Subject: Small uncrewed survey boat for harbour work

Hello,

We survey harbours, marinas and river mouths, and much of that water is too shallow or too busy for a crewed launch. We need an uncrewed survey boat, battery-electric and driven by a waterjet. We would take 40 a year.

It travels in a van. On its own stand it must fit in 2.6 m by 0.9 m by 0.85 m high. Ready to run, without payload or stand, it may weigh 60 kg. One person changes the batteries on the quay, with one hand tool at most, and lifts no more than 8 kg at a time.

It must float in 150 mm of water, cruise at 3 m/s and pull 180 N at rest. It must run for 30 minutes at full thrust. Our chargers and spares are for 44 V nominal, and we want a 3 kW drive motor. Swimmers and mooring lines will be close by.

The payload is 5 kg, on four M6 screws at 85 x 120 mm, with 12 V, 2 A and Ethernet. Our echo sounder and water probes fit a 32 mm bore in an M42 x 1.5 through-hull housing, which needs a 42.5 mm hole. They must always be wet, and come out without opening up the boat.

The operator needs live video over the mobile network, all round and from level to 75 degrees up, for the undersides of bridges. Heading must be good to 2 degrees while the boat lies still. A bystander must be able to stop the drive, and so must our 868 MHz handsets. Loss of control must stop it too.

It works in salt water and full sun, and gets knocked against quays. Crew lean on the deck with 300 N and haul the boat in by the bow with 200 N. If the hull floods, it must stay afloat.

Regards,
Survey operations

---

**What the water and the crew ask of it**

I measure x from the transom with the bow negative, and z from the flat under the jet. I set the main load cases myself: 10 kPa of slamming on the bottom, 5 g on everything inside, and a 20 N knock at an antenna's tip. The crew add 300 N on the deck and 200 N at the bow.

A displacement hull of 2.2 m runs into its own wave at about 1.25 x √2.2 = 1.9 m/s, so 3 m/s needs a planing form. Twin hulls would also be quick, but each would be too narrow for the packs and the jet's intake. I choose one hard-chine hull, 2,200 long and 776 wide, with about 13 degrees of deadrise aft. With the nozzle it is 2,346 long.

**Thrust without anything below the keel**

The outlet is 40 across. At 0.9 bar the jet leaves at √(2 x 90,000 / 1,000) = 13.4 m/s. That is 16.9 kg/s and 226 N at rest. At 3 m/s about 16.9 x 10.4 = 176 N remains, against perhaps 0.2 x 530 N = 106 N of drag.

The pump takes about 1.9 kW at 6,000 rpm, which is 3.0 N m. The motor gives 4.8 N m steadily and 8 at peak, so it drives 1:1 and needs no gearbox. At 8 N m the shaft is weakest at its keyways. Taken there as 9.5 round, it sees 16 x 8,000 / (π x 9.5³) = 48 MPa.

The impeller pushes forward with about 0.09 MPa x 3,890 mm² = 350 N. Taken as an equivalent load of 530 N, the 6001 bearing lasts (4,300 / 530)³ x 10⁶ / 360,000 = about 1,500 h. The forward bearing takes this thrust and the after one floats. Paired seals guard the hull, and a weep hole lies between them and the bearing.

The intake is sand-cast A356, because its ramp and shaft boss would be wasteful to mill from solid. The stator and the stainless impeller are investment cast. The pump tail and nozzle are turned from 6061, and a zinc anode protects the tail. The nozzle, insulated by its plastic bushes, relies on its anodising. Seven bars leave slots of 6.9 mm in the intake, to keep fingers and mooring lines out.

**Steering the jet**

A rudder would hang below the hull and do nothing at rest. A nozzle swings 30 degrees each way instead, and gives 226 x sin 30 = 113 N sideways. The streams that enter and leave it both pass its pivot, so little torque is left. The servo's steady 1.1 N m covers an offset of 4.9 mm.

Horn and tiller have equal arms of 30, joined by two 4 mm rods. At the 3.2 N m stall and full swing each rod carries 3.2 / (0.06 x cos 30) = 62 N, and buckles at about 300 N. The pivot bushes are acetal, since nylon swells in water and could grip the screws.

**Skins for forty boats**

Hand lay-up would take days of labour for each boat, and injection tools are out of the question at 40 a year. Hull and deck are vacuum-formed from 3 mm ASA, which stands sunlight. Each is made in two lengths, to suit the trimming router.

Such a skin needs close framing. Between stringer and chine the bottom is 225 wide, and 10 kPa would give 0.01 x 225² / (2 x 3²) = 28 MPa. A bilge stringer halves that panel and brings it to 7 MPa. Under the packs, the 142 between keelson and stringer gives 11 MPa. Ribs do the same work in the bow. Ahead of the fourth the bottom would be open, about 220 wide, and could reach 27 MPa, so a fifth stands between it and the stem plate. The longer bay left is 156, which gives 0.01 x 156² / (2 x 3²) = 14 MPa.

The framing is cut from ASA sheet, so it bonds to the skins and moves with them in the heat. Formed skins vary, so transom, bulkheads and bow frame stand 1.5 off them on a polyurethane bead.

**Batteries, payload and sounder**

One large battery would be too heavy to lift and too wide for a hatch. Two packs of 5 kg, 130 x 250 in plan, measure 282 across their corners and pass the 300 opening. They lie in a tray on the stringers and keelson, under a clamp with one M6 screw. Together they hold 2 x 44 x 20 = 1.76 kWh.

The payload tray lies just ahead of them. The through-hull sits under it, 98 to port, and one slot in the tray lets both the sounder and the bilge pump lift out.

**Seeing, heading and stopping**

A compass near the motor cables is a poor guide at rest. Two satellite antennas stand 380 apart on a printed wing; an error of 5 mm between them is 0.75 degrees. The camera stands between them under a dome.

Its pan and tilt motors drive directly. A 16 g camera 10 mm off its axis needs 0.0016 N m, and the tilt motor gives 0.02. Panning has slip-ring drag of perhaps 0.003 N m to overcome, against 0.04. The slip ring keeps the leads from twisting through the full turn.

The stop button, the radio's kill contact and a watchdog transistor lie in series with the main contactor's coil. Any one of them cuts the drive.

**Leads, hoses and leaks**

Battery cables run to starboard and most signal cables to port, through glands in the bulkheads. Cooling water goes from the pump tail through the controller and the motor jacket, and out at the transom. The stern and battery bays each have a bilge pump. The bow drains into the battery bay through a non-return valve. Six foam blocks add 6 x 3.56 = 21 L of buoyancy.

**Closing the deck only once**

The hull lengths are bonded first, then the framing and foam. The jet goes in from above and its grate from below. The fixed trays, most of the wiring and the aft bilge pump follow. The deck is fitted out on the bench and lowered into one wet bead. After that the inside is reached through four hand-turned hatches. The power board, the sounder, the fore pump and the packs go in last, through the battery hatch. With the packs out, the board slides out the same way in its box, on its own tray.

**Check against the brief**

- Size: met. 2,346 long, 800 wide at the stand and 760 high on it, within 2,600 x 900 x 850.
- Mass: to be weighed. My budget was 42 kg, and 47.5 with the stand. The pieces add up to about 49 kg for the boat before cables and hoses, so the budget is missed, and 11 kg is left below 60 for those.
- Draught: to be tested. The waterline is estimated 70 up and the keel reaches 35 down, so about 105.
- Speed and thrust: to be tested; 176 N is left at 3 m/s, and 226 N is estimated at rest.
- Motor and supply: met, 3 kW at 44 V.
- Endurance: to be tested. 80 % of 1.76 kWh at 2.3 kW is 37 minutes.
- Battery change: met, 5 kg a pack of the 8 allowed and one hexagon key.
- Payload: met, with four M6 nuts at 85 x 120, 12 V, 2 A and Ethernet. The tray sees about 35 MPa at 5 g and yields at about 190. Two of its four screws lie ahead of the hatch's opening and are awkward to reach.
- Sounder: met for the fit. Lifting out is missed: the deck stays on, but the boat must be ashore, the battery hatch open and the instrument above off its screws. Before release the through-hull must move out from under the tray into a watertight well with its own cap in the deck. The battery hatch's ring covers the deck above the present hole, so a new place has to be worked out, clear of framing, foam and leads, where the bottom stays wet. The well is not drawn yet, and will cost some room and buoyancy. Its immersion is to be tested under way.
- Camera: met for its travel, a full turn and 90 degrees up, though the masts cross the view abeam. Their cups, 38 wide and 190 away, hide about 11 degrees on each side: is it enough for you to turn the boat and look past them? The 5G video link is to be tested.
- Heading: to be tested.
- Stops: each opens the contactor, but one welded shut would defeat all three. They must also disable the motor controller, and then be proved on the water.
- Deck, 300 N: to be tested. The softest panel may sink about 10 mm.
- Bow, 200 N: the hoop sees 100 x 177 / 275 = 64 MPa in each leg. The M8 studs, and the ASA under their 22 mm collars, have to be worked out for a sideways pull before the deck round it is tested.
- Afloat when flooded: to be tested, once the weight of everything under water is summed against the foam.
- Swimmers and lines: not shown. Thin line passes the 6.9 slots, and the reach to the blades has to be checked.
- Salt, sun and knocks: not shown. Corrosion and the heat under a black deck are to be tested, and the sides, which have no fender, worked out for a quay.

Weak spots remain. At rest the top of the pump bore stands 28 above the water, so the pump has to prime itself; if it fails to on trial, the jet must sit lower. There is no astern thrust: do you need any?

design.py (build123d, millimetres) builds the pieces and their assembly, and ends with product, the parts list, where each made piece names the folder of its shop programs. Its other words: bodies: what moves as one, the first standing still; joins: how the copies of a body hold; joints: a tree, each at 0 in the pose drawn; holds_by: the pair that keeps a setting, or hand, or load; loops: pins that close a linkage; cables: drawn only; order: each copy with the way it comes from, and how far; show: about six seconds of the product at work; comes_out: pulls right out; bends: pressed aside as the other moves; yearly: how many are made in a year; spec: the ratings, loads, sizes and flows of such a product; drives: what moves each axis; tools: tool points with their payload; balances: it walks, flies, swims or balances. Part 1 of 5:

FILE: design.py
import functools
import math

from build123d import *

# Boat frame: x = 0 at the transom's outer face, the bow toward -x, port toward -y, z = 0 at the pad under the jet.

# ---- Hull and deck
LENGTH = 2200
LIFT = 100  # the pad above the floor, in the cradle
SKIN = 3
BOND, BUTT = 0.12, 0.16  # bond lines of a lap and of the deck's butt joint
BED = 1.5  # plates stand this far off the formed skins, on a bead of adhesive that takes up the forming's scatter
LAP_GAP = 0.8  # from the top of the hull's flange to the deck's skirt; their drafts open it downward, and a bead fills it
FOOT_BED, FOOT_FILLET = 0.5, 4  # stringers lie in adhesive, this thick under their nearer corner, with a fillet each side
HALF_BEAM, SHOULDER_X, STEM_HALF = 388, -800, 8  # parallel aft of the shoulder, a parabola ahead of it
CHINE_Z, CHINE_RISE_X, CHINE_STEM_Z = 72, -960, 155
TUMBLEHOME, FLANGE_DRAFT = 1.5, 1.2
DECK_LINE = [(-LENGTH, 200), (-1570, 233), (SHOULDER_X, 247), (-108, 207), (0, 157)]  # crown height at each knuckle
CROWN, BEVEL, SHEER_R = 0.6, 2.5, 9  # the flat crown's share of the beam; the side decks fall away from it
KEEL_LINE = [(-2180, 66, 9), (-2140, 34, 9), (-2100, 15, 9), (-2040, -1, 9), (-1880, -17, 9), (-1700, -27, 9), (-1450, -35, 9), (-1200, -33, 12), (-900, -17, 50), (-660, -1, 91), (-620, 0, 94)]  # x, z, half width of the keel flat
BILGE_R, CHINE_DROP = 9, 4
STRAKE_AT, STRAKE_W = 0.5, 0.05  # shares of the bottom's width
STRAKE_LINE = [(-2180, 0.1), (-1750, 0.1), (-1400, 0.9), (-620, 0.9)]  # how level the strake's underside lies
FLANGE_AFT_Z, FLANGE_STEM_Z = 100, 180  # top of the hull's bonding flange
NOSE_X = -2155  # the skins end inside the fender
DECK_SEAM_X = CHINE_RISE_X  # two lengths fit the router's table
HULL_SEAM_X, HULL_LAP, JOGGLE = -570, 40, 12  # the stern length laps inside the fore length
LAP_RELIEF = 1.5  # its chine is rounded this much more there, to clear the scatter of the formed corner
TRANSOM_T, TRANSOM_CAP = 12, 4  # a spigot of the rest goes into the skins
WEB_STEP = (1.5, 5.5)  # over the flange's top, plates slant out to the deck's skirt between these heights
STRAP_W, STRAP_T = 70, 3
FENDER_T, FENDER_FOOT_X, FENDER_RAKE = 3, -2105, 10


def blend(rows, x, column=1):
    """The value at x on a fair curve that runs through the rows and never overshoots them."""
    x = min(max(x, rows[0][0]), rows[-1][0])
    rates = [(b[column] - a[column]) / (b[0] - a[0]) for a, b in zip(rows, rows[1:])]
    slopes = [rates[0], *(2 * p * q / (p + q) if p * q > 0 else 0 for p, q in zip(rates, rates[1:])), 0]
    k = max(i for i, row in enumerate(rows[:-1]) if row[0] <= x)
    h = rows[k + 1][0] - rows[k][0]
    t = (x - rows[k][0]) / h
    return (1 + 2 * t) * (1 - t) ** 2 * rows[k][column] + t * (1 - t) ** 2 * h * slopes[k] + t * t * (3 - 2 * t) * rows[k + 1][column] + t * t * (t - 1) * h * slopes[k + 1]


def tan(degrees):
    return math.tan(math.radians(degrees))


def polar(radius, degrees):
    return radius * math.cos(math.radians(degrees)), radius * math.sin(math.radians(degrees))


def ring_of(diameter, count, start=0.0):
    return [polar(diameter / 2, start + 360 * k / count) for k in range(count)]


def spaced(first, last, count):
    return [first + (last - first) * k / (count - 1) for k in range(count)]


def side_y(x, z, inset=0.0):
    """Half breadth of the topsides, or of a face that lies inset inside them."""
    u = max(SHOULDER_X - x, 0) / (LENGTH + SHOULDER_X)
    taper = 2 * (HALF_BEAM - STEM_HALF) * u / (LENGTH + SHOULDER_X)
    return round(HALF_BEAM - (HALF_BEAM - STEM_HALF) * u * u - inset * math.hypot(1, taper), 4) - (z - CHINE_Z) * tan(TUMBLEHOME)


def chine_z(x):
    return CHINE_Z + (CHINE_STEM_Z - CHINE_Z) * max(CHINE_RISE_X - x, 0) / (LENGTH + CHINE_RISE_X)


FLANGE_SLOPE = (FLANGE_STEM_Z - FLANGE_AFT_Z) / (HULL_SEAM_X - NOSE_X)


def flange_z(x):
    return FLANGE_AFT_Z + FLANGE_SLOPE * max(HULL_SEAM_X - x, 0)


def deck_slope(panel):
    (xa, za), (xb, zb) = DECK_LINE[panel], DECK_LINE[panel + 1]
    return (zb - za) / (xb - xa)


def deck_panel(x):
    return max(k for k in range(len(DECK_LINE) - 1) if k == 0 or DECK_LINE[k][0] <= x)


def deck_z(x, inset=0.0, panel=None):
    panel = deck_panel(x) if panel is None else panel
    return DECK_LINE[panel][1] + deck_slope(panel) * (x - DECK_LINE[panel][0]) - inset * math.hypot(1, deck_slope(panel))


def knuckle_x(k, inset):
    """Where the inset faces of panels k - 1 and k meet."""
    x = DECK_LINE[k][0]
    return x + (deck_z(x, inset, k) - deck_z(x, inset, k - 1)) / (deck_slope(k - 1) - deck_slope(k))


def on_deck(x, y=0.0):
    """The place of a fitting on the flat crown: its z is the deck's normal."""
    return Location((x, y, deck_z(x)), (0, -math.degrees(math.atan(deck_slope(deck_panel(x)))), 0))


def deck_points(x, inset, foot=CHINE_Z - 30, panel=None):
    """Half a section of the deck moulding as (y, z, corner radius), from the foot of the topside to the crown."""
    top, edge = deck_z(x, inset, panel), CROWN * side_y(x, CHINE_Z)
    sheer = top - (side_y(x, top, inset) - edge) * tan(BEVEL)
    return [(side_y(x, foot, inset), foot, 0), (side_y(x, sheer, inset), sheer, SHEER_R - inset), (edge, top, 0)]


def hull_lines(x):
    """Half a section of the bottom's outside as (y, z): keel flat, strake, chine and the flange, run on 30 above its top."""
    keel_z, keel_y = blend(KEEL_LINE, x), blend(KEEL_LINE, x, 2)
    top, chine = flange_z(x), chine_z(x) - CHINE_DROP
    top_y = side_y(x, top, SKIN + LAP_GAP)
    chine_y = top_y - (top - chine) * tan(FLANGE_DRAFT)
    run, rise = chine_y - keel_y, chine - keel_z
    outer = (keel_y + run * (STRAKE_AT + STRAKE_W), keel_z + rise * (STRAKE_AT + STRAKE_W / 2))
    inner = (keel_y + run * STRAKE_AT, outer[1] - rise * STRAKE_W * (1 - blend(STRAKE_LINE, x)))
    return [(0, keel_z), (keel_y, keel_z), inner, outer, (chine_y, chine), (top_y + 30 * tan(FLANGE_DRAFT), top + 30)]


def hull_points(x, inset):
    """The same as (y, z, corner radius), moved inward by inset square to the skin."""
    here, aft, fore = hull_lines(x), hull_lines(x + 2), hull_lines(x - 2)
    normals = [Vector(a[1] - b[1], b[0] - a[0]).normalized() for a, b in zip(here, here[1:])]
    out = []
    for k in range(1, len(here)):
        lean = (Vector(aft[k]) - Vector(fore[k])) / 4
        m, n = normals[k - 1], normals[min(k, len(normals) - 1)]
        dm, dn = (inset * math.hypot(1, lean.dot(v)) for v in (m, n))
        if k in (1, 4):
            det = m.X * n.Y - m.Y * n.X
            shift = Vector(dm * n.Y - dn * m.Y, dn * m.X - dm * n.X) / det
        else:
            shift = (m + n) * ((dm + dn) / 2 / (1 + m.dot(n)))
        out.append((here[k][0] + shift.X, here[k][1] + shift.Y, max(BILGE_R - inset, 2) if k in (1, 4) else 0))
    return out


def outline(points, plane=Plane.XY):
    """A closed wire on the plane through (u, v, edge, sweep). edge rounds that corner, or chamfers it if negative; sweep is the radius of an arc that leads to it."""
    points = [(*p, 0, 0)[:4] for p in points]
    corners = []
    for before, (u, v, edge, _), after in zip(points[-1:] + points[:-1], points, points[1:] + points[:1]):
        p = Vector(u, v)
        a, b = (Vector(before[:2]) - p).normalized(), (Vector(after[:2]) - p).normalized()
        half = math.acos(max(-1, min(1, a.dot(b)))) / 2
        if edge > 0:
            corners.append([p + a * (edge / math.tan(half)), p + (a + b).normalized() * (edge / math.sin(half) - edge), p + b * (edge / math.tan(half))])
        else:
            corners.append([p - a * edge, p - b * edge] if edge else [p])
    runs = []
    for corner, following, (*_, sweep) in zip(corners, corners[1:] + corners[:1], points[1:] + points[:1]):
        a, b = corner[-1], following[0]
        rise = sweep - math.copysign(math.sqrt(sweep**2 - (b - a).length ** 2 / 4), sweep) if sweep else 0
        runs += [corner, [a, (a + b) / 2 + Vector((b - a).Y, (a - b).X).normalized() * rise, b] if sweep else [a, b]]
    runs = [[plane.from_local_coords(p) for p in run] for run in runs if len(run) > 1]
    return Wire([Edge.make_three_point_arc(*run) if len(run) == 3 else Edge.make_line(*run) for run in runs])


def both_sides(half):
    return half + [(-y, z, r) for y, z, r in reversed(half)]


def station(half, x):
    return outline(both_sides(half), Plane.YZ.offset(x))


@functools.cache
def deck_body(inset, first, last):
    """All that lies under the deck moulding's outside, or under a face inset from it."""
    cuts = [first, *(knuckle_x(k, inset) for k in range(1, len(DECK_LINE) - 1) if first < DECK_LINE[k][0] < last), last]
    with BuildPart() as body:
        for a, b in zip(cuts, cuts[1:]):
            count = 7 if a < SHOULDER_X - 5 else 2
            add(Solid.make_loft([station(deck_points(x, inset, panel=deck_panel((a + b) / 2)), x) for x in spaced(a, b, count)]))
    return body.part


FORE_STATIONS = [-2180, -2160, -2140, -2115, -2085, -2045, -1990, -1920, -1840, -1750, -1660, -1570, -1480, -1390, -1300, -1210, -1120, -1040, -960, -890, -820, -760, -700, -655, -620, -590, -565, -540]


@functools.cache
def fore_hull_body(inset):
    return Solid.make_loft([station(hull_points(x, inset), x) for x in FORE_STATIONS])


@functools.cache
def stern_hull_body(inset):
    """Prismatic, with a joggle that steps in by one skin at its forward end."""
    step = inset + SKIN + BOND
    shift = inset * math.tan(math.atan((SKIN + BOND) / JOGGLE) / 2)
    full, lap = hull_points(0, inset), hull_points(0, step)
    lap[3] = (*lap[3][:2], lap[3][2] + LAP_RELIEF)
    rows = [(full, 20), (full, HULL_SEAM_X + JOGGLE + shift), (lap, HULL_SEAM_X + shift), (lap, HULL_SEAM_X - HULL_LAP - 20)]
    return Solid.make_loft([station(*row) for row in rows], ruled=True)


def between(first, last, low, high):
    return Solid.make_box(last - first, 1000, high - low, Plane((first, -500, low)))


UP = (Align.CENTER, Align.CENTER, Align.MIN)
DOWN = (Align.CENTER, Align.CENTER, Align.MAX)
CLEAR = {2: 2.4, 3: 3.4, 4: 4.5, 5: 5.5, 6: 6.6, 8: 9}  # ISO 273 clearance holes
CLINCH = {3: (4.2, 6.3, 1.5), 4: (5.4, 7.9, 2), 6: (8.7, 11, 4)}  # self-clinching nuts: hole, body, height
SUNK = 2.24  # ISO 10642 head, in thread diameters


def facing(at, out, side=None):
    """The place of a piece whose z points along out."""
    return Location(Plane(origin=at, x_dir=side, z_dir=out))


def half_section(outside, inside=()):
    """The face that is revolved for a turned piece. Both lists are (diameter, z, edge, sweep), with z rising."""
    inside = list(inside) or [(0, outside[0][1]), (0, outside[-1][1])]
    points = [(d / 2, *rest) for d, *rest in (*outside, *reversed(inside))]
    return Face(outline([p for p, q in zip(points, points[-1:] + points) if p[:2] != q[:2]]))


def groove(floor, start, width, mouth):
    """The section of a turned groove between the diameters of its floor and beyond its mouth."""
    return Face(outline([(min(floor, mouth) / 2, start), (max(floor, mouth) / 2, start), (max(floor, mouth) / 2, start + width), (min(floor, mouth) / 2, start + width)]))


def folded(path, thickness):
    """The section of a bent sheet: one face runs along the path, the metal lies to its left, and the inside radius is one thickness."""
    ways = [(Vector(b) - Vector(a)).normalized() for a, b in zip(path, path[1:])]
    near, far = [], []
    for k, p in enumerate(path):
        a, b = ways[max(k - 1, 0)], ways[min(k, len(ways) - 1)]
        turn = a.cross(b).Z
        q = Vector(p) + Vector(-(a + b).Y, (a + b).X) * (thickness / (1 + a.dot(b)))
        near.append((*p, thickness * (1 + (turn > 0)) * (turn != 0)))
        far.append((q.X, q.Y, thickness * (1 + (turn < 0)) * (turn != 0)))
    return Face(outline(near + far[::-1]))


def round_about(circles, plane):
    """A wire drawn tight round circles (u, v, radius), given anticlockwise."""
    normals = [math.atan2(b[1] - a[1], b[0] - a[0]) - math.acos((a[2] - b[2]) / math.dist(a[:2], b[:2])) for a, b in zip(circles, circles[1:] + circles[:1])]
    rim = lambda c, t: plane.from_local_coords((c[0] + c[2] * math.cos(t), c[1] + c[2] * math.sin(t), 0))
    edges = []
    for k, circle in enumerate(circles):
        first, last = normals[k - 1], normals[k]
        edges.append(Edge.make_three_point_arc(rim(circle, first), rim(circle, first + (last - first) % math.tau / 2), rim(circle, last)))
        edges.append(Edge.make_line(rim(circle, last), rim(circles[(k + 1) % len(circles)], last)))
    return Wire(edges)


# ---- Bought screw-in hatches: (ring, lid, clear opening, ring height, lid height, fall of the ring's rim, lid edge, screws)
LARGE_HATCH = (410, 345, 300, 8, 12, 5, 8, 8)
MIDDLE_HATCH = (295, 245, 205, 5, 4, 3, 3, 6)
SMALL_HATCH = (245, 200, 160, 5, 4, 3, 3, 6)
HATCHES = [(-350, LARGE_HATCH), (-1030, LARGE_HATCH), (-1390, MIDDLE_HATCH), (-1720, SMALL_HATCH)]
RING_T, RING_LAND, HATCH_WALL = 16, 6, 2.5  # the flange is flat to a land beyond its screws, and cored below
SEAL_SEAT, RING_SPIGOT, DECK_CUTOUT = 12, 18, 22  # each over the clear opening
CORD, CORD_SQUEEZED = 5, 3.6  # greased sponge ring under the lid's rim
HATCH_PITCH, LID_DEEP, LID_RIBS, LID_RIB_DEEP = 6, RING_T, 3, 10
LID_NECK_T = HATCH_WALL + HATCH_PITCH / 2  # a full wall under the thread
GRIP_R, GRIP_IN, GRIP_DEEP = 0.13, 0.05, 20  # finger recesses: radius and set-back from the neck as shares of the lid, and depth
LID_BEAD = (0.7, 1.2)  # the middle lid's raised ring: share of the lid, and radius

# ---- Deck fittings
POST_X, POST_Y, POST_D, POST_H = -175, 335, 42, 96
POST_STUD, POST_HOLE, WEDGE_D, WEDGE_T = 16, 17, 56, 4
HOOP_X, HOOP_FEET, HOOP_D, HOOP_WALL, HOOP_R, HOOP_H = -1976, 100, 16, 2, 40, 180
HOOP_HEEL, HOOP_COLLAR = 26, 3  # the after leg stands square for the bender's clamp
PYLON_X = -660
PYLON_SCREWS = [(-106, 0), (42, -42), (42, 42)]
PYLON_WAY_X, PYLON_WAY = 45, 40  # room for the nut of the gland that seals the pylon from the hull
RADIO_STUD = 10  # M10 x 1: the 868 MHz aerial stands on the deck inside the pylon
STOP_AT, STOP_HOLE = (-745, 170), 22.5  # to starboard of the pylon
VENT_AT, VENT_HOLE = (-695, 115), 12.5

# ---- Waterjet
AXIS_Z, BORE, SEAT, OUTLET = 58, 80, 88, 40
OPENING_X, OPENING_L, OPENING_W, OPENING_R = -238, 220, 90, 12
GRATE_L, GRATE_W, GRATE_T, GRATE_BARS, BAR_W = 262, 136, 4.76, 7, 5
GRATE_SCREWS = [(OPENING_X + x, y) for x in spaced(-116, 116, 5) for y in (-60, 60)] + [(OPENING_X - 121, y) for y in (-22, 22)]
TAIL_CIRCLE = 100
TAIL_SCREWS = ring_of(TAIL_CIRCLE, 4, 45)
ROD_Y, ROD_Z, COLLAR_D = 30, 112, 16
BARB_THREAD = 10  # M10 x 1
COOLING_IN, COOLING_OUT = (-110, 115), (72, 115)  # y, z in the transom, above the waterline
BILGE_OUTS, BILGE_LANES = [(-72, 150), (-122, 150)], (118, 182)  # x, z in the starboard topside, and the y along which each hose runs aft
BILGE_THREAD, BILGE_HOLE, BILGE_HOSE_D = (26.4, 1.814), 27, 25  # G3/4 fittings for hose of bore 19
DRAIN_AT, DRAIN_D, DRAIN_BUSH_D, SEAL_RING_T = (82, 15.5), 12, 16, 1.5

# ---- Framing
WEB_T = 4
AFT_BULKHEAD_X, FORE_BULKHEAD_X, BOW_FRAME_X, STEM_PLATE_X = -554, -1242, -1562, -2145  # forward faces
STEM_PLATE_T, STEM_BEVEL = 9, 7
BULKHEAD_VENT = (0, 203)  # a membrane in each lets the end bays breathe through the deck's vent
FRAME_OPENING, FRAME_WINDOW = (420, 72, 166), [(0, 14, 20), (175, 76, 8), (-175, 76, 8)]  # wide, high, height of its middle; and the window under the shelf
STRINGER_Y, STRINGER_T, STRINGER_TOP, HALVING_Z, SLOT_PLAY = 150, 8, 62, 42, 0.2
PILOT_D, PILOT_DEEP = 2.7, 14
INSERT_D, INSERT_DEEP = 4, 10  # the hole for a heat-set insert M3
BILGE_STRINGER_Y, LIMBER_R = 268, 8  # halves the panel between stringer and chine, and carries the side deck
STRINGER_LIMBERS, BILGE_LIMBERS, GIRDER_END_X = (-1000, -40), (-900, -40), -198
BEAM_X, BEAM_HALF, BEAM_HALVING_Z = (-814, -718), 285, 214  # two beams lie in the bilge stringers: behind the battery hatch, and under the pylon
STRINGER_HOLES, KEELSON_HOLES, BEAM_HOLES = [(-1055, -620, 38, 18), (-500, -70, 38, 18)], [(-770, -590, 30, 30)], [(-216, 216, 210, 22)]
BILGE_HOLES = [(-1075, -595, 74, 24), (-510, -70, 74, 24)]
KEELSON_X, KEELSON_STEP_X, KEELSON_NOTCH = -1102, -810, (24, 14)  # it bears the battery tray and the power tray, and is notched for the clamp's screw
RIB_X, RIB_KEEL, RIB_CHINE, RIB_LIMBER_R = (-1350, -1455, -1690, -1830, -1990), 55, 26, 14  # depth at the keel and at the chine
RIB_CORNER_R, STRAKE_LIMBER_R = (20, 12), 6  # its corners clear the formed radii of strake and chine, and the strake drains
SHEET_T, TRAY_FLOOR, PAYLOAD_Z = 1.9, 20, 82
PAYLOAD_X, PAYLOAD_L = -1168, 120  # the bay ahead of the packs
POWER_TRAY, POWER_TRAY_Y = (-806, -600), (-160, 14)  # on the port stringer and the keelson; it comes out through the battery hatch
TRAY_HOOK, TRAY_THUMB_X = (5, 14, 8), -799  # its after edge slides under a hook on each (lip, root, height), and two thumb screws hold its forward edge
BATTERY_TRAY_SCREWS, PANEL_SCREWS, PAYLOAD_SCREWS = (-1090, -960, -830), (-375, -290), (PAYLOAD_X - 46, PAYLOAD_X + 46)
STRINGER_SCREWS = [(x, STRINGER_TOP) for x in (*BATTERY_TRAY_SCREWS, *PANEL_SCREWS)] + [(x, PAYLOAD_Z) for x in PAYLOAD_SCREWS]
POWER_GLANDS, LOOM_GLAND, COAX_GLAND = [(89, 164), (124, 108)], (-100, 92), (-165, 175)
FORE_GLANDS = [(COAX_GLAND[0], 137), COAX_GLAND]  # the runs between the bulkheads keep clear of the hatch
SMALL_GLAND, LARGE_GLAND, GLAND_PLAY = 16, 25, 0.4
PUMP_D, FORE_PUMP_Z = 58, -22  # the fore bilge pump stands on a foot over the keel, under the payload
BILGE_WAY, BILGE_UNION_AT = (46, 27, 36), (226, 71)  # its hose passes the starboard stringer (height, slot) and the aft bulkhead
SCUPPER_AT = (0, -16)  # a non-return valve lets the bow bay drain to that pump
ESC_SIZE, ESC_Z = (120, 60, 34), 148
SHUNT_AT, SHUNT_SIZE = (172, 155), (70, 26, 24)  # upright on the aft bulkhead's forward face
SOUNDER_Y, SOUNDER_D, SOUNDER_HOLE = -98, 42, 42.5  # the through-hull beside the fore pump, under the payload
EAR, EAR_HOLE = 14, 7  # the ears of bought units, and their holes, beyond the case
SHELF_Z, SHELF_W, SHELF_LIP, SHELF_BOLT_Y, SHELF_BOLT_Z = 85, 300, 36, 60, 108
FOAM = (330, 120, 90)
FOAM_Y, FOAM_Z = 262, 143
FOAM_X = [AFT_BULKHEAD_X + WEB_T + FOAM[0] / 2, AFT_BULKHEAD_X - FOAM[0] / 2, FORE_BULKHEAD_X + WEB_T + FOAM[0] / 2]
FOAM_FOOT, FOAM_TOP = FOAM_Z - FOAM[2] / 2, FOAM_Z + FOAM[2] / 2

# ---- Cradle
CRADLE_X, CRADLE_L, CRADLE_W, CRADLE_FLOOR, CRADLE_TOP, CRADLE_LAND, CRADLE_SLOPE = -725, 470, 800, 63, 55, 78, 35


def hatch_screws(size):
    return ring_of((size[0] + size[1]) / 2, size[7])


def deck_holes():
    """Every hole of the deck, as (middle, diameter); all are cut plumb."""
    holes = [(on_deck(x), size[2] + DECK_CUTOUT) for x, size in HATCHES]
    holes += [(on_deck(x) * Pos(p), CLEAR[4]) for x, size in HATCHES for p in hatch_screws(size)]
    holes += [(on_deck(HOOP_X) * Pos(x, 0), CLEAR[8]) for x in (0, HOOP_FEET)]
    holes += [(on_deck(PYLON_X) * Pos(p), CLEAR[5]) for p in PYLON_SCREWS]
    holes += [(Pos(POST_X, y, side_deck_z(POST_X, y)), POST_HOLE) for y in (-POST_Y, POST_Y)]
    holes += [(on_deck(PYLON_X + PYLON_WAY_X), PYLON_WAY), (on_deck(PYLON_X), RADIO_STUD + 1), (on_deck(*STOP_AT), STOP_HOLE), (on_deck(*VENT_AT), VENT_HOLE)]
    return [((place * Pos(0, 0, -SKIN / 2)).position, d) for place, d in holes]


def side_deck_z(x, y):
    return deck_z(x) - (abs(y) - CROWN * side_y(x, CHINE_Z)) * tan(BEVEL)


FORE_HULL_AT = Location((HULL_SEAM_X, 0, FLANGE_AFT_Z), (0, math.degrees(math.atan(FLANGE_SLOPE)), 0))  # its rim is its own z = 0
FORE_DECK_SPAN, AFT_DECK_SPAN = (NOSE_X - 20, DECK_SEAM_X + 20), (DECK_SEAM_X - 20, 14)


def bottom_z(x, y):
    """The height of the bottom's outside between keel flat and strake."""
    _, keel, strake, *_ = hull_lines(x)
    return keel[1] + (strake[1] - keel[1]) * (abs(y) - keel[0]) / (strake[0] - keel[0])


def on_bottom(x, y):
    """The place of a fitting there: its z points into the boat."""
    along, across = bottom_z(x + 1, y) - bottom_z(x - 1, y), bottom_z(x, y + 1) - bottom_z(x, y - 1)
    return facing((x, y, bottom_z(x, y)), (-along, -across, 2), (2, 0, along))


SOUNDER_AT = on_bottom(PAYLOAD_X, SOUNDER_Y)


def make_fore_hull():
    with BuildPart() as hull:
        add(fore_hull_body(0).moved(FORE_HULL_AT.inverse()))
        add(between(NOSE_X - HULL_SEAM_X - 2, -2 * BOND, -300, 0), mode=Mode.INTERSECT)
        add(fore_hull_body(SKIN).moved(FORE_HULL_AT.inverse()), mode=Mode.SUBTRACT)
        with Locations(FORE_HULL_AT.inverse() * SOUNDER_AT):
            Hole(SOUNDER_HOLE / 2, 2 * SKIN)
    return hull.part


def make_stern_hull():
    with BuildPart() as hull:
        add(stern_hull_body(0))
        add(between(HULL_SEAM_X - HULL_LAP, -TRANSOM_CAP - BOND, -10, FLANGE_AFT_Z), mode=Mode.INTERSECT)
        add(stern_hull_body(SKIN), mode=Mode.SUBTRACT)
        with BuildSketch():
            with Locations((OPENING_X, 0)):
                RectangleRounded(OPENING_L, OPENING_W, OPENING_R)
            with Locations(*GRATE_SCREWS):
                Circle(CLEAR[5] / 2)
        extrude(amount=2 * SKIN, both=True, mode=Mode.SUBTRACT)
    return hull.part


def deck_moulding(span, first, last):
    with BuildPart() as deck:
        add(deck_body(0, *span))
        with BuildSketch(Plane.XZ):
            Polygon((first, chine_z(first)), (last, chine_z(last)), (last, 300), (first, 300), align=None)
        extrude(amount=500, both=True, mode=Mode.INTERSECT)
        add(deck_body(SKIN, *span), mode=Mode.SUBTRACT)
        for at, d in deck_holes():
            if first - d / 2 < at.X < last + d / 2:
                with Locations(at):
                    Hole(d / 2, 20)
    return deck.part


def make_fore_deck():
    return deck_moulding(FORE_DECK_SPAN, NOSE_X, DECK_SEAM_X - BUTT / 2)


def on_topside(x, z):
    """The place of a fitting on the starboard side, aft of the shoulder."""
    return facing((x, side_y(x, z), z), (0, 1, tan(TUMBLEHOME)), (1, 0, 0))


def make_aft_deck():
    with BuildPart() as deck:
        add(deck_moulding(AFT_DECK_SPAN, DECK_SEAM_X + BUTT / 2, -TRANSOM_CAP - BOND))
        with Locations(*[on_topside(*at) for at in BILGE_OUTS]):
            Hole(BILGE_HOLE / 2, 2 * SKIN)
    return deck.part


def deck_strap(side):
    """Backs the deck's butt joint from the hatch's opening out and down to the hull's flange."""
    first, last = DECK_SEAM_X - STRAP_W / 2, DECK_SEAM_X + STRAP_W / 2
    with BuildPart() as strap:
        add(deck_body(SKIN + BOND, first - 5, last + 5))
        with BuildSketch(Plane.XY.offset(flange_z(first) + WEB_STEP[1] + 1)):
            with Locations((DECK_SEAM_X, side * LARGE_HATCH[2] / 2)):
                Rectangle(STRAP_W, 300, align=(Align.CENTER, Align.MIN if side > 0 else Align.MAX))
            with Locations((HATCHES[1][0], 0)):
                Circle((LARGE_HATCH[2] + DECK_CUTOUT) / 2 + 1, mode=Mode.SUBTRACT)
        extrude(amount=300, mode=Mode.INTERSECT)
        add(deck_body(SKIN + BOND + STRAP_T, first - 5, last + 5), mode=Mode.SUBTRACT)
    return strap.part


def make_port_deck_strap():
    return deck_strap(-1)


def make_starboard_deck_strap():
    return deck_strap(1)


def flange_y(x, z, inset):
    """Half breadth of the hull's flange, or of a face that lies inset inside it."""
    *_, chine, head = hull_points(x, inset)
    return chine[0] + (head[0] - chine[0]) * (z - chine[1]) / (head[1] - chine[1])


def web_points(x, gap=BED):
    """Half the outline of a plate that stands inside both skins."""
    low, high = (flange_z(x) + z for z in WEB_STEP)
    return [*hull_points(x, SKIN + gap)[:-1], (flange_y(x, low, SKIN + gap), low, 0), *deck_points(x, SKIN + gap, foot=high)]


def transom_cap():
    keel, inner, outer, chine, _ = hull_points(0, 0)
    return both_sides([keel, (*inner[:2], 10), outer, (HALF_BEAM, chine[1] + 1, BILGE_R - 4), *deck_points(-TRANSOM_CAP, 0)[1:]])


def transom_spigot():
    keel, inner, outer, chine, flange, _, sheer, crown = web_points(-TRANSOM_CAP)
    return both_sides([keel, (*inner[:2], 10), outer, chine, (flange[0] - 0.7, sheer[1], sheer[2]), crown])


TRANSOM_HOLES = [((0, AXIS_Z), SEAT + 0.4), *(((y, AXIS_Z + z), CLEAR[5]) for y, z in TAIL_SCREWS), *(((y, ROD_Z), COLLAR_D) for y in (-ROD_Y, ROD_Y))]
TRANSOM_HOLES += [*((at, BARB_THREAD + 0.2) for at in (COOLING_IN, COOLING_OUT)), (DRAIN_AT, DRAIN_BUSH_D)]
TRANSOM_POCKETS, POCKET_R = [(62, 140, 33, 33, 100), (160, 260, 30, 52, 144), (276, 368, 57, 79, 139)], 8  # in its inside, between the stringers: y from and to, z of the foot there, and of the head


def transom_pockets():
    return [outline([(side * y, z, POCKET_R) for y, z in ((inner, low), (outer, high), (outer, head), (inner, head))][::side]) for side in (-1, 1) for inner, outer, low, high, head in TRANSOM_POCKETS]


def athwart(x):
    """The place of a plate drawn in (y, z), whose thickness runs aft from x."""
    return Location(Plane.YZ.offset(x))


def make_transom():
    with BuildPart() as transom:
        with BuildSketch():
            add(Face(outline(transom_cap())))
        extrude(amount=-TRANSOM_CAP)
        with BuildSketch():
            add(Face(outline(transom_spigot())))
        extrude(amount=-TRANSOM_T)
        with BuildSketch(Plane.XY.offset(-TRANSOM_CAP)):
            add([Face(pocket) for pocket in transom_pockets()])
        extrude(amount=-TRANSOM_T, mode=Mode.SUBTRACT)
        for at, d in TRANSOM_HOLES:
            with Locations(at):
                Hole(d / 2)
    return transom.part


def web(x, holes):
    with BuildSketch() as plate:
        add(Face(outline(both_sides(web_points(x)))))
        for at, d in holes:
            with Locations(at):
                Circle(d / 2, mode=Mode.SUBTRACT)
    return plate.sketch


ESC_BOLTS = [(side * (ESC_SIZE[0] / 2 + EAR_HOLE), ESC_Z) for side in (-1, 1)]
SHUNT_BOLTS = [(SHUNT_AT[0], SHUNT_AT[1] + side * (SHUNT_SIZE[0] / 2 + EAR_HOLE)) for side in (-1, 1)]
SHELF_BOLTS = [(y, SHELF_BOLT_Z) for y in (-SHELF_BOLT_Y, SHELF_BOLT_Y)]


def make_aft_bulkhead():
    holes = [*((at, SMALL_GLAND + GLAND_PLAY) for at in POWER_GLANDS), *((at, LARGE_GLAND + GLAND_PLAY) for at in (LOOM_GLAND, COAX_GLAND)), (BILGE_UNION_AT, BILGE_HOLE)]
    holes += [(BULKHEAD_VENT, VENT_HOLE), *((at, CLEAR[4]) for at in ESC_BOLTS + SHUNT_BOLTS)]
    with BuildPart() as bulkhead:
        with BuildSketch():
            add(web(AFT_BULKHEAD_X + WEB_T, holes))
            with Locations((-STRINGER_Y, HALVING_Z), (STRINGER_Y, HALVING_Z)):
                Rectangle(STRINGER_T + SLOT_PLAY, HALVING_Z, align=(Align.CENTER, Align.MAX), mode=Mode.SUBTRACT)
        extrude(amount=WEB_T)
    return bulkhead.part


def make_fore_bulkhead():
    with BuildPart() as bulkhead:
        with BuildSketch():
            add(web(FORE_BULKHEAD_X, [*((at, LARGE_GLAND + GLAND_PLAY) for at in FORE_GLANDS), (SCUPPER_AT, SMALL_GLAND + GLAND_PLAY), (BULKHEAD_VENT, VENT_HOLE), *((at, CLEAR[4]) for at in SHELF_BOLTS)]))
        extrude(amount=WEB_T)
    return bulkhead.part


def make_bow_frame():
    with BuildPart() as frame:
        with BuildSketch():
            add(web(BOW_FRAME_X, [(at, CLEAR[4]) for at in SHELF_BOLTS]))
            with Locations((0, FRAME_OPENING[2])):
                SlotOverall(*FRAME_OPENING[:2], mode=Mode.SUBTRACT)
            add(Face(outline(FRAME_WINDOW)), mode=Mode.SUBTRACT)
            add(keel_limber(BOW_FRAME_X), mode=Mode.SUBTRACT)
        extrude(amount=WEB_T)
    return frame.part


def keel_limber(x):
    """Lets water run along the keel."""
    return Face(Wire.make_circle(RIB_LIMBER_R, Plane((0, hull_points(x, SKIN)[0][1] + 2, 0))))


def bow_rib(x):
    """Stands on the bottom from chine to chine, where the boat slams."""
    keel, inner, outer, chine, _ = hull_points(x, SKIN + BOND)
    top = chine[1] + RIB_CHINE
    side = flange_y(x, top, SKIN + BOND)
    with BuildPart() as rib:
        with BuildSketch():
            add(Face(outline(both_sides([keel, inner, (*outer[:2], RIB_CORNER_R[0]), (*chine[:2], RIB_CORNER_R[1]), (side, top, 0), (side - 20, top, 0), (keel[0], keel[1] + RIB_KEEL, 0)]))))
            add(keel_limber(x), mode=Mode.SUBTRACT)
            with Locations(*[(way * inner[0], inner[1]) for way in (-1, 1)]):
                Circle(STRAKE_LIMBER_R, mode=Mode.SUBTRACT)
        extrude(amount=WEB_T)
    return rib.part


def make_first_rib():
    return bow_rib(RIB_X[0])


def make_second_rib():
    return bow_rib(RIB_X[1])


def make_third_rib():
    return bow_rib(RIB_X[2])


def make_fourth_rib():
    return bow_rib(RIB_X[3])


def make_fifth_rib():
    return bow_rib(RIB_X[4])


def make_stem_plate():
    """Closes the skins' forward end, so that a knock on the fender opens no leak."""
    with BuildPart() as plate:
        add(Solid.make_loft([outline(both_sides(web_points(STEM_PLATE_X + min(z, STEM_BEVEL), BOND)), Plane.XY.offset(z)) for z in (0, STEM_BEVEL, STEM_PLATE_T)], ruled=True))
    return plate.part


LAP_X = HULL_SEAM_X - HULL_LAP


@functools.cache
def skin_z(x, y):
    """The height of the bond line on the inside of the bottom."""
    body = (fore_hull_body if x < LAP_X else stern_hull_body)(SKIN + BOND)
    return min(point.Z for point, _ in body.find_intersection_points(Axis((x, y, -100), (0, 0, 1))))


def bead_notch_z():
    return skin_z(0, STRINGER_Y + STRINGER_T / 2) + 2 * BED


def on_skin(first, last, y):
    """The foot of a plate that stands fore and aft on the bottom, as (x, z); it steps over the hull's lap."""
    aft, over, end = skin_z(0, y), skin_z(HULL_SEAM_X - 1, y), min(last, LAP_X - 5)
    fore = [(x, skin_z(x, y)) for x in spaced(first, end, math.ceil((end - first) / 25) + 1)] if first < LAP_X else [(first, aft)]
    lap = [(LAP_X - 1, over), (HULL_SEAM_X + 1, over), (HULL_SEAM_X + JOGGLE + 1, aft)] if first < LAP_X < last else []
    return fore + lap + [(last, aft)] * (last > LAP_X)


def bedded(first, last, y, thickness):
    """The same for a plate with its middle at y, that lies in a bead."""
    return [(x, z + FOOT_BED) for x, z in on_skin(first, last, y + thickness / 2)]


def lightening(rows):
    """Holes along the middle of a web, about two diameters apart; a row is (first, last, height, diameter)."""
    with BuildSketch() as holes:
        for first, last, z, d in rows:
            with Locations(*[(u, z) for u in spaced(first, last, round((last - first) / (2 * d)) + 1)]):
                Circle(d / 2)
    return holes.sketch


def tray_hook():
    (lip, root, height), edge = TRAY_HOOK, POWER_TRAY[1] + SLOT_PLAY
    under, over = STRINGER_TOP + SHEET_T + 0.1, STRINGER_TOP + height
    return [(edge + root, STRINGER_TOP), (edge + root, over), (edge - lip, over), (edge - lip, under + 0.6), (edge - lip + 2, under), (edge, under), (edge, STRINGER_TOP)]


FORE_BAY, AFT_BAY = (FORE_BULKHEAD_X + WEB_T, AFT_BULKHEAD_X), (AFT_BULKHEAD_X + WEB_T, -TRANSOM_T)
TRAY_INSERT = facing((TRAY_THUMB_X, STRINGER_TOP, STRINGER_T / 2), (0, 1, 0))


def make_stringer():
    """Drawn in (x, z)."""
    front, bulkhead, step = FORE_BAY[0], AFT_BULKHEAD_X + WEB_T / 2, PAYLOAD_X + PAYLOAD_L / 2
    with BuildPart() as stringer:
        with BuildSketch():
            Polygon(*bedded(front, -TRANSOM_T, STRINGER_Y, STRINGER_T), (-TRANSOM_T, STRINGER_TOP), *tray_hook(), (step, STRINGER_TOP), (step, PAYLOAD_Z), (front, PAYLOAD_Z), align=None)
            with Locations((bulkhead, HALVING_Z)):
                Rectangle(WEB_T + SLOT_PLAY, STRINGER_TOP, align=(Align.CENTER, Align.MIN), mode=Mode.SUBTRACT)
            with Locations((bulkhead, bead_notch_z())):
                Rectangle(WEB_T + SLOT_PLAY, STRINGER_TOP, align=(Align.CENTER, Align.MAX), mode=Mode.SUBTRACT)
            with Locations((PAYLOAD_X, BILGE_WAY[0])):
                SlotOverall(BILGE_WAY[2], BILGE_WAY[1], rotation=90, mode=Mode.SUBTRACT)
            with Locations(*[(x, skin_z(x, STRINGER_Y + STRINGER_T / 2)) for x in STRINGER_LIMBERS]):
                Circle(LIMBER_R, mode=Mode.SUBTRACT)
            add(lightening(STRINGER_HOLES), mode=Mode.SUBTRACT)
        extrude(amount=STRINGER_T)
        with Locations(*[facing((*at, STRINGER_T / 2), (0, 1, 0)) for at in STRINGER_SCREWS]):
            Hole(PILOT_D / 2, PILOT_DEEP)
        with Locations(TRAY_INSERT):
            Hole(INSERT_D / 2, INSERT_DEEP)
    return stringer.part


def under_deck(x, y, gap):
    """The height of an edge that lies gap under the deck."""
    return min(deck_z(x), side_deck_z(x, y)) - SKIN - gap


def girder_head(first, last, gap=BED):
    """The upper edge of a bilge stringer as (x, z), from aft; it steps under the deck's strap."""
    y, reach, drop = BILGE_STRINGER_Y + WEB_T / 2, STRAP_W / 2 + gap, BOND + STRAP_T
    steps = [(SHOULDER_X, 0), (DECK_SEAM_X + reach, 0), (DECK_SEAM_X + reach, drop), (DECK_SEAM_X - reach, drop), (DECK_SEAM_X - reach, 0)]
    return [(x, under_deck(x, y, gap + down)) for x, down in ((last, 0), *(step for step in steps if first < step[0] < last), (first, 0))]


def bilge_stringer(first, last, head_end, limber):
    """A girder from the bottom to the deck; the buoyancy blocks are bonded in its windows."""
    tail = [(last, FOAM_FOOT), (head_end, FOAM_FOOT)] * (head_end < last)
    with BuildPart() as stringer:
        with BuildSketch():
            Polygon(*bedded(first, last, BILGE_STRINGER_Y, WEB_T), *tail, *girder_head(first, head_end), align=None)
            with Locations(*[(x, FOAM_Z) for x in FOAM_X if first < x < last]):
                Rectangle(FOAM[0], FOAM[2], mode=Mode.SUBTRACT)
            with Locations(*[(x + WEB_T / 2, BEAM_HALVING_Z) for x in BEAM_X]):
                Rectangle(WEB_T + SLOT_PLAY, FOAM[2], align=(Align.CENTER, Align.MIN), mode=Mode.SUBTRACT)
            with Locations((limber, skin_z(limber, BILGE_STRINGER_Y + WEB_T / 2))):
                Circle(LIMBER_R, mode=Mode.SUBTRACT)
            add(lightening(BILGE_HOLES), mode=Mode.SUBTRACT)
        extrude(amount=WEB_T)
    return stringer.part


def make_fore_bilge_stringer():
    return bilge_stringer(*FORE_BAY, FORE_BAY[1], BILGE_LIMBERS[0])


def make_aft_bilge_stringer():
    return bilge_stringer(*AFT_BAY, GIRDER_END_X, BILGE_LIMBERS[1])


def beam_head(x, gap=BED):
    """The upper edge of a deck beam as (y, z), from starboard; it steps under the pylon's doubler."""
    x, (nose, half) = min(x, x + WEB_T, key=deck_z), PYLON_DOUBLER[0]
    steps = [(BEAM_HALF, 0), (CROWN * side_y(x, CHINE_Z), 0), *[(half + gap, 0), (half + gap, DOUBLER_T)] * (x > PYLON_X + nose)]
    return [p[:2] for p in both_sides([(y, under_deck(x, y, gap + down), 0) for y, down in steps])]


def deck_beam(x):
    with BuildPart() as beam:
        with BuildSketch():
            Polygon((-BEAM_HALF, FOAM_TOP), (BEAM_HALF, FOAM_TOP), *beam_head(x), align=None)
            with Locations((-BILGE_STRINGER_Y, BEAM_HALVING_Z), (BILGE_STRINGER_Y, BEAM_HALVING_Z)):
                Rectangle(WEB_T + SLOT_PLAY, FOAM[2], align=(Align.CENTER, Align.MAX), mode=Mode.SUBTRACT)
            add(lightening(BEAM_HOLES), mode=Mode.SUBTRACT)
        extrude(amount=WEB_T)
    return beam.part


def make_hatch_beam():
    return deck_beam(BEAM_X[0])


def make_pylon_beam():
    return deck_beam(BEAM_X[1])


def make_keelson():
    with BuildPart() as keelson:
        with BuildSketch():
            Polygon(*on_skin(KEELSON_X, AFT_BULKHEAD_X, 0), (AFT_BULKHEAD_X, STRINGER_TOP), *tray_hook(), (KEELSON_STEP_X, STRINGER_TOP), (KEELSON_STEP_X, TRAY_FLOOR), (KEELSON_X, TRAY_FLOOR), align=None)
            with Locations((CLAMP_X, TRAY_FLOOR)):
                RectangleRounded(KEELSON_NOTCH[0], 2 * KEELSON_NOTCH[1], 6, mode=Mode.SUBTRACT)
            add(lightening(KEELSON_HOLES), mode=Mode.SUBTRACT)
        extrude(amount=STRINGER_T)
        with Locations(TRAY_INSERT):
            Hole(INSERT_D / 2, INSERT_DEEP)
    return keelson.part


# ---- Beads of adhesive, in the boat's frame
def web_ring(x, section_x):
    """Between the skins and the plate whose forward face is at x."""
    with BuildPart() as ring:
        with BuildSketch(Plane.YZ.offset(x)):
            add(Face(outline(both_sides(web_points(section_x, BOND)))))
            add(Face(outline(both_sides(web_points(section_x)))), mode=Mode.SUBTRACT)
        extrude(amount=WEB_T)
    return ring.part


def transom_ring():
    """Fills out to the skins, and up to the deck that falls toward the stern."""
    with BuildPart() as ring:
        add(Solid.make_loft([station(web_points(x, BOND), x) for x in (-TRANSOM_T, -TRANSOM_CAP)], ruled=True))
        with BuildSketch(Plane.YZ):
            add(Face(outline(transom_spigot())))
        extrude(amount=-TRANSOM_T, mode=Mode.SUBTRACT)
    return ring.part


@functools.cache
def ring_half(x, keep):
    """The BOTTOM of a ring is laid with its plate, the TOP with the deck."""
    ring = transom_ring() if x == -TRANSOM_T else web_ring(x, x + WEB_T * (x == AFT_BULKHEAD_X))
    return split(ring, Plane.XY.offset(flange_z(x) + WEB_STEP[0]), keep, mode=Mode.PRIVATE)


def foot_bead(first, last, y, thickness, limber):
    """The bed and both fillets of a stringer on the starboard side."""
    inner, outer = y - thickness / 2, y + thickness / 2
    lines = zip(bedded(first, last, y, thickness), on_skin(first, last, inner - FOOT_FILLET), on_skin(first, last, outer + FOOT_FILLET))
    sections = [outline([(inner - FOOT_FILLET, low), (outer + FOOT_FILLET, high), (outer, foot + FOOT_FILLET), (outer, foot), (inner, foot), (inner, foot + FOOT_FILLET / 2)], Plane.YZ.offset(x)) for (x, foot), (_, low), (_, high) in lines]
    with BuildPart() as bead:
        add(Solid.make_loft(sections, ruled=True))
        with Locations((limber, y, skin_z(limber, outer) + FOOT_BED + SLOT_PLAY)):
            Box(2 * LIMBER_R, 2 * LIMBER_R + thickness, LIMBER_R, align=UP, mode=Mode.SUBTRACT)
    return bead.part

def make_framing_bead():
    """Beds the aft bulkhead, and the stringers that run from it fore and aft."""
    with BuildPart() as bead:
        for y, thickness, limbers in ((STRINGER_Y, STRINGER_T, STRINGER_LIMBERS), (BILGE_STRINGER_Y, WEB_T, BILGE_LIMBERS)):
            for bay, limber in zip((FORE_BAY, AFT_BAY), limbers):
                add(foot_bead(*bay, y, thickness, limber))
        ends = [STRINGER_Y + way * (STRINGER_T + SLOT_PLAY) / 2 for way in (-1, 1)]
        with BuildSketch(Plane.YZ.offset(AFT_BULKHEAD_X)):
            Polygon(*((y, skin_z(0, y) + BED / 2) for y in ends), *((y, bead_notch_z()) for y in ends[::-1]), align=None)
        extrude(amount=WEB_T)
        mirror(about=Plane.XZ)
        add(ring_half(AFT_BULKHEAD_X, Keep.BOTTOM))
    return bead.part


def make_hull_seam_bead():
    """Fills the joggle's groove flush, from the top of one flange round to the other."""
    with BuildPart() as bead:
        add(Solid.make_loft([station(hull_points(0, 0), x) for x in (HULL_SEAM_X - JOGGLE, HULL_SEAM_X + JOGGLE - 1)], ruled=True))
        split(bisect_by=Plane.XY.offset(FLANGE_AFT_Z), keep=Keep.BOTTOM)
        split(bisect_by=Plane(FORE_HULL_AT * Location(Plane.YZ.offset(-BOND))))
        add(stern_hull_body(0), mode=Mode.SUBTRACT)
    return bead.part


def lap_section(x):
    """The wedge between flange and skirt, and the cove over the flange's top that the plates' beads meet."""
    foot, top = chine_z(x), flange_z(x) + BOND
    low, high = (top + z + BOND for z in WEB_STEP)
    skirt = [(side_y(x, z, SKIN + BOND / 2), z) for z in (foot, high)]
    return outline([(flange_y(x, foot, -BOND), foot), *skirt, (flange_y(x, low, SKIN + 2 * BOND), low), (flange_y(x, top, SKIN), top), (flange_y(x, top, -BOND), top)], Plane.YZ.offset(x))


def make_deck_bead():
    """All that the deck is lowered into: both laps, and the upper edges of transom, bulkheads, frame, girders and beams."""
    cuts = [NOSE_X, CHINE_RISE_X, SHOULDER_X, HULL_SEAM_X, -TRANSOM_CAP - BOND]
    with BuildPart() as bead:
        for a, b in zip(cuts, cuts[1:]):
            add(Solid.make_loft([lap_section(x) for x in spaced(a, b, 7 if a < SHOULDER_X else 2)]))
        for first, last in (FORE_BAY, (AFT_BAY[0], GIRDER_END_X)):
            with BuildSketch(Plane.XZ.offset(-BILGE_STRINGER_Y)):
                Polygon(*girder_head(first, last, BOND / 2), *girder_head(first, last)[::-1], align=None)
            extrude(amount=WEB_T / 2, both=True)
        mirror(about=Plane.XZ)
        for x in BEAM_X:
            with BuildSketch(Plane.YZ.offset(x)):
                Polygon(*beam_head(x, BOND / 2), *beam_head(x)[::-1], align=None)
            extrude(amount=WEB_T)
        for x in (BOW_FRAME_X, FORE_BULKHEAD_X, AFT_BULKHEAD_X, -TRANSOM_T):
            add(ring_half(x, Keep.TOP))
    return bead.part


# ---- Pump foot, fender, buoyancy, cradle and hatches
def make_pump_foot():
    """Levels the V of the bottom; z = 0 is its top."""
    with BuildPart() as foot:
        Cylinder(PUMP_D / 2, 12, align=DOWN)
        add(Solid.make_loft([station(hull_points(PAYLOAD_X + x, SKIN + 2 * BOND), x) for x in (-PUMP_D, 0, PUMP_D)]).moved(Pos(0, 0, -FORE_PUMP_Z)), mode=Mode.INTERSECT)
    return foot.part


def stem_section(x, inset):
    """A plain six-sided section round both skins at the bow."""
    keel, *_, chine, _ = hull_points(x, inset)
    top, half = deck_z(x, inset), side_y(x, chine[1], inset)
    return station([(keel[0] + 1, keel[1] - 0.5, 7 - inset), (half, chine[1] - 4, 12), (side_y(x, top, inset), top, SHEER_R - 2 - inset)], x)


FENDER_STATIONS = [-2172, -2155, -2138, -2120, -2104, -2088]
FENDER_AT = facing((FENDER_FOOT_X, 0, 0), (-1, 0, -tan(FENDER_RAKE)), (0, 1, 0))  # its raked rim is its own z = 0


def make_bow_fender():
    tip, foot, home = DECK_LINE[0][1], 92, FENDER_AT.inverse()
    nose = [station([(5, foot, 4), (9, 150, 10), (9, tip, 4)], -LENGTH), station([(9, foot - 22, 7), (17, 150, 12), (17, tip + 3, 8)], -LENGTH + 9)]
    with BuildPart() as fender:
        add(Solid.make_loft([*nose, *(stem_section(x, -FENDER_T) for x in FENDER_STATIONS)]).moved(home))
        split(bisect_by=Plane.XY)
        gable = Solid.extrude(Face(outline([(NOSE_X - 20, 4), (NOSE_X - 20, -4), (NOSE_X + 65, -140), (NOSE_X + 65, 140)])), (0, 0, 250))
        add((Solid.make_loft([stem_section(x, -BOND) for x in (NOSE_X - 22, *FENDER_STATIONS[1:])]) & gable).moved(home), mode=Mode.SUBTRACT)
    return fender.part


def make_buoyancy_block():
    with BuildPart() as block:
        Box(*FOAM)
    return block.part


def make_cradle_base():
    with BuildPart() as base:
        Box(CRADLE_L, CRADLE_W, CRADLE_FLOOR, align=UP)
    return base.part


CHEEK_H = LIFT + CRADLE_TOP - CRADLE_FLOOR


def make_cradle_cheek():
    with BuildPart() as cheek:
        with BuildSketch(Plane.YZ):
            Polygon((0, 0), (CRADLE_LAND + CHEEK_H / tan(CRADLE_SLOPE), 0), (CRADLE_LAND, CHEEK_H), (0, CHEEK_H), align=None)
        extrude(amount=CRADLE_L / 2, both=True)
    return cheek.part


def hatch_ring(size):
    """z = 0 is its top; the flange lies on the deck."""
    ring_d, lid_d, clear, height, _, fall, _, _ = size
    circle, neck = (ring_d + lid_d) / 2, clear + 2 * HATCH_WALL + 2
    outside = [(neck, -RING_T), (neck, -height - 4), (clear + RING_SPIGOT, -height), (ring_d, -height), (ring_d, -fall, 1), (circle + 2 * RING_LAND, 0)]
    inside = [(clear, -RING_T), (clear, -CORD_SQUEEZED), (clear + SEAL_SEAT, -CORD_SQUEEZED), (clear + SEAL_SEAT, 0)]
    with BuildPart() as ring:
        add(turned(outside, inside, [(clear + DECK_CUTOUT + 6, -height, height - HATCH_WALL, circle - 2 * RING_LAND)]))
        with Locations(*hatch_screws(size)):
            CounterSinkHole(CLEAR[4] / 2, SUNK * 2, counter_sink_angle=90)
    return ring.part


def lid_grips(size, wall=0.0):
    """The two finger recesses, or their walls' outside."""
    reach = size[2] / 2 - LID_NECK_T
    with BuildSketch() as grips:
        with GridLocations(0, 2 * (reach - GRIP_IN * size[1]), 1, 2):
            Circle(GRIP_R * size[1] + wall)
        Circle(reach + 1.5 * wall, mode=Mode.INTERSECT)
    return grips.sketch


def hatch_lid(size, beaded=False):
    """z = 0 is the face that lies on the ring; its neck is threaded."""
    _, lid_d, clear, _, height, _, edge, _ = size
    under, bore = height - HATCH_WALL, clear - 2 * LID_NECK_T
    with BuildPart() as lid:
        add(turned([(clear, -LID_DEEP, -1), (clear, 0), (lid_d, 0), (lid_d, height, edge)], [(bore, -LID_DEEP), (bore, under), (0, under), (0, height)], [(clear + SEAL_SEAT + 4, 0, under - edge / 4, lid_d - 2 * HATCH_WALL - edge / 2)]))
        with BuildSketch(Plane.XY.offset(under)):
            with PolarLocations(0, LID_RIBS, angular_range=180):
                Rectangle(bore + 1, HATCH_WALL)
        extrude(amount=-LID_RIB_DEEP)
        with BuildSketch(Plane.XY.offset(under)):
            add(lid_grips(size, HATCH_WALL))
        extrude(amount=-GRIP_DEEP)
        if beaded:
            with Locations((0, 0, height)):
                Torus(LID_BEAD[0] * lid_d / 2, LID_BEAD[1])
        with BuildSketch(Plane.XY.offset(height - GRIP_DEEP)):
            add(lid_grips(size))
        extrude(amount=2 * GRIP_DEEP, mode=Mode.SUBTRACT)
    return lid.part


# ---- Bow hoop: the forward foot is its origin
HOOP_TOP = HOOP_H - HOOP_COLLAR - HOOP_D / 2 - HOOP_R  # height of the crown's centre
HOOP_RAKE_L = math.hypot(HOOP_FEET - 2 * HOOP_R, HOOP_TOP - HOOP_HEEL)  # the straight between crown and heel
HOOP_RAKE = math.degrees(math.atan2(HOOP_FEET - 2 * HOOP_R, HOOP_TOP - HOOP_HEEL))
STUD_OUT = [(8, -27, -0.8), (8, -HOOP_COLLAR), (22, -HOOP_COLLAR, -0.3), (22, 0, -0.3), (11.9, 0), (11.9, 12, -0.8)]
STUD_THREAD = (8, 1.25, STUD_OUT[0][1], -7)
BACKING = (150, 44, 2.66)
HOOP_DOUBLER, HOOP_DOUBLER_T = [(-45, 56), (128, 100)], 6  # x and half width of its ends


def make_bow_hoop():
    crown_end = (HOOP_R + polar(HOOP_R, HOOP_RAKE)[0], HOOP_TOP + polar(HOOP_R, HOOP_RAKE)[1])
    heel_start = (HOOP_FEET - HOOP_R + polar(HOOP_R, HOOP_RAKE)[0], HOOP_HEEL + polar(HOOP_R, HOOP_RAKE)[1])
    with BuildPart() as hoop:
        with BuildLine(Plane.XZ) as path:
            Line((0, 0), (0, HOOP_TOP))
            ThreePointArc((0, HOOP_TOP), (HOOP_R, HOOP_TOP + HOOP_R), crown_end)
            Line(crown_end, heel_start)
            RadiusArc(heel_start, (HOOP_FEET, HOOP_HEEL), HOOP_R)
            Line((HOOP_FEET, HOOP_HEEL), (HOOP_FEET, 0))
        with BuildSketch():
            Circle(HOOP_D / 2)
            Circle(HOOP_D / 2 - HOOP_WALL, mode=Mode.SUBTRACT)
        sweep(path=path.line)
    return hoop.part


def turned(outside, inside=(), grooves=()):
    with BuildPart() as piece:
        with BuildSketch(Plane.XZ):
            add(half_section(outside, inside))
            for cut in grooves:
                add(groove(*cut), mode=Mode.SUBTRACT)
        revolve(axis=Axis.Z)
    return piece.part


def make_hoop_stud():
    return turned(STUD_OUT)


def make_hoop_backing_plate():
    with BuildPart() as plate:
        with BuildSketch():
            SlotOverall(*BACKING[:2])
            with GridLocations(HOOP_FEET, 0, 2, 1):
                Circle(CLEAR[8] / 2, mode=Mode.SUBTRACT)
        extrude(amount=-BACKING[2])
    return plate.part


def doubler(half, thickness, holes):
    """A plate that is bonded under the deck, to spread a fitting's load."""
    with BuildPart() as plate:
        with BuildSketch():
            add(Face(outline([(x, side * y, 12) for side in (-1, 1) for x, y in half[::-side]])))
            for at, d in holes:
                with Locations(at):
                    Circle(d / 2, mode=Mode.SUBTRACT)
        extrude(amount=-thickness)
    return plate.part


def make_hoop_doubler():
    return doubler(HOOP_DOUBLER, HOOP_DOUBLER_T, [((x, 0), CLEAR[8]) for x in (0, HOOP_FEET)])


# ---- Stern posts: radomes over the 5G antennas; z = 0 is the top of the wedge
POST_FLANGE, POST_FOOT, POST_WASHER_T = 4, -29, 3
POST_DOUBLER, DOUBLER_T = [(-60, 38), (60, 38)], 4
POST_THREAD, POST_STUD_THREAD = (36, 1.5, POST_FLANGE + 3, 14), (POST_STUD, 1.5, POST_FOOT, -8)
POST_BASE_OUT = [(POST_STUD, POST_FOOT, -1), (POST_STUD, 0), (WEDGE_D, 0), (WEDGE_D, 1), (POST_D, POST_FLANGE, 0, -10), (36, POST_FLANGE), (36, 14, -1)]  # its flange flares into the deck
ANTENNA_THREAD = (12, 1.5, 4, 14)  # the bore passes the antenna's lead with its SMA plug on
POST_BASE_IN = [(10.5, POST_FOOT), (10.5, ANTENNA_THREAD[2]), (ANTENNA_THREAD[0], ANTENNA_THREAD[2]), (ANTENNA_THREAD[0], ANTENNA_THREAD[3])]
POST_BASE_RELIEF = (33.6, POST_FLANGE, 3, 37)
POST_OUT = [(POST_D, POST_FLANGE, -0.4), (POST_D, POST_FLANGE + POST_H, 3)]
POST_IN = [(36, POST_FLANGE), (36, 16), (34, 16), (34, POST_H - 2), (0, POST_H - 2), (0, POST_FLANGE + POST_H)]
POST_RELIEF = (36.6, 16, 3, 33)
WEDGE_SLOPE = math.hypot(deck_slope(2), tan(BEVEL))


def make_post_base():
    return turned(POST_BASE_OUT, POST_BASE_IN, [POST_BASE_RELIEF])


def make_stern_post():
    return turned(POST_OUT, POST_IN, [POST_RELIEF])


def make_post_doubler():
    return doubler(POST_DOUBLER, DOUBLER_T, [((0, 0), POST_HOLE + 1)])


def make_post_wedge():
    """Levels the side deck: flat on z = 0, thickest toward +x."""
    with BuildPart() as wedge:
        Cylinder(WEDGE_D / 2, 2 * WEDGE_T, align=UP)
        split(bisect_by=Plane((0, 0, WEDGE_T), z_dir=(-WEDGE_SLOPE, 0, 1)), keep=Keep.BOTTOM)
        Hole(POST_HOLE / 2)
    return wedge.part


# ---- Pylon and wing
DOME_X, WING_TOP, WING_ROOT = -594, 413, 376
PYLON_FOOT = [(0, -793, 23, -562, 54), (1.5, -793, 23, -562, 54), (6, -786, 20, -565, 51), (22, -772, 19, -566, 49)]  # above the deck: nose x and radius, tail x and radius
PYLON_ROWS = [(300, -746, 19, -565, 47), (340, -713, 20, -563, 45), (WING_ROOT, -684, 24, -558, 45)]
PYLON_HOLLOW = [(215, -775, 10, -582, 34), (318, -680, 11, -572, 35), (360, -638, 9, -581, 13), (WING_ROOT + 1, -622, 9, -581, 13)]  # it draws in below the wing's inserts
PYLON_DOUBLER = [(-120, 100), (98, 100)]
AERIAL_X, AERIAL_Y = -568, 190  # the wing lies corner to corner on the printer's bed
WING_ROWS = [(WING_ROOT, 28, 48, -588, 52, 14), (386, 34, 50, -577, 127, 14), (396, 37, 51.5, AERIAL_X, AERIAL_Y, 13.5), (400, 38, 52, AERIAL_X, AERIAL_Y, 14.5), (WING_TOP, 38, 52, AERIAL_X, AERIAL_Y, 14.5)]  # z, nose and tail radius, tip x, y and radius
WING_NOSE_X, WING_TAIL_X, WING_EDGE_R = -655, -599, 2.5
WING_WAY, WING_CHANNEL, WING_FLOOR_Z, WING_FUNNEL = 26, (5, 7), 403, 2  # cable ways, which pass an MMCX plug of 3.6; a V floor prints without a bridge
DOME_SCREWS = ring_of(50, 4, 45)
DOME_LUGS = ring_of(101, 4, 45)
AERIAL_STUB, AERIAL_SEAT_Z, AERIAL_DISC = (8, 3), 400, (24, 1.52)  # three screws draw each mast's foot down on the wing, against a disc sunk in its underside
AERIAL_SCREWS = ring_of(16, 3)  # one outboard, and one on each side of the cable way
WING_TIPS = [facing((AERIAL_X, y, WING_TOP), (0, 0, 1), (AERIAL_X - DOME_X, y, 0)) for y in (-AERIAL_Y, AERIAL_Y)]
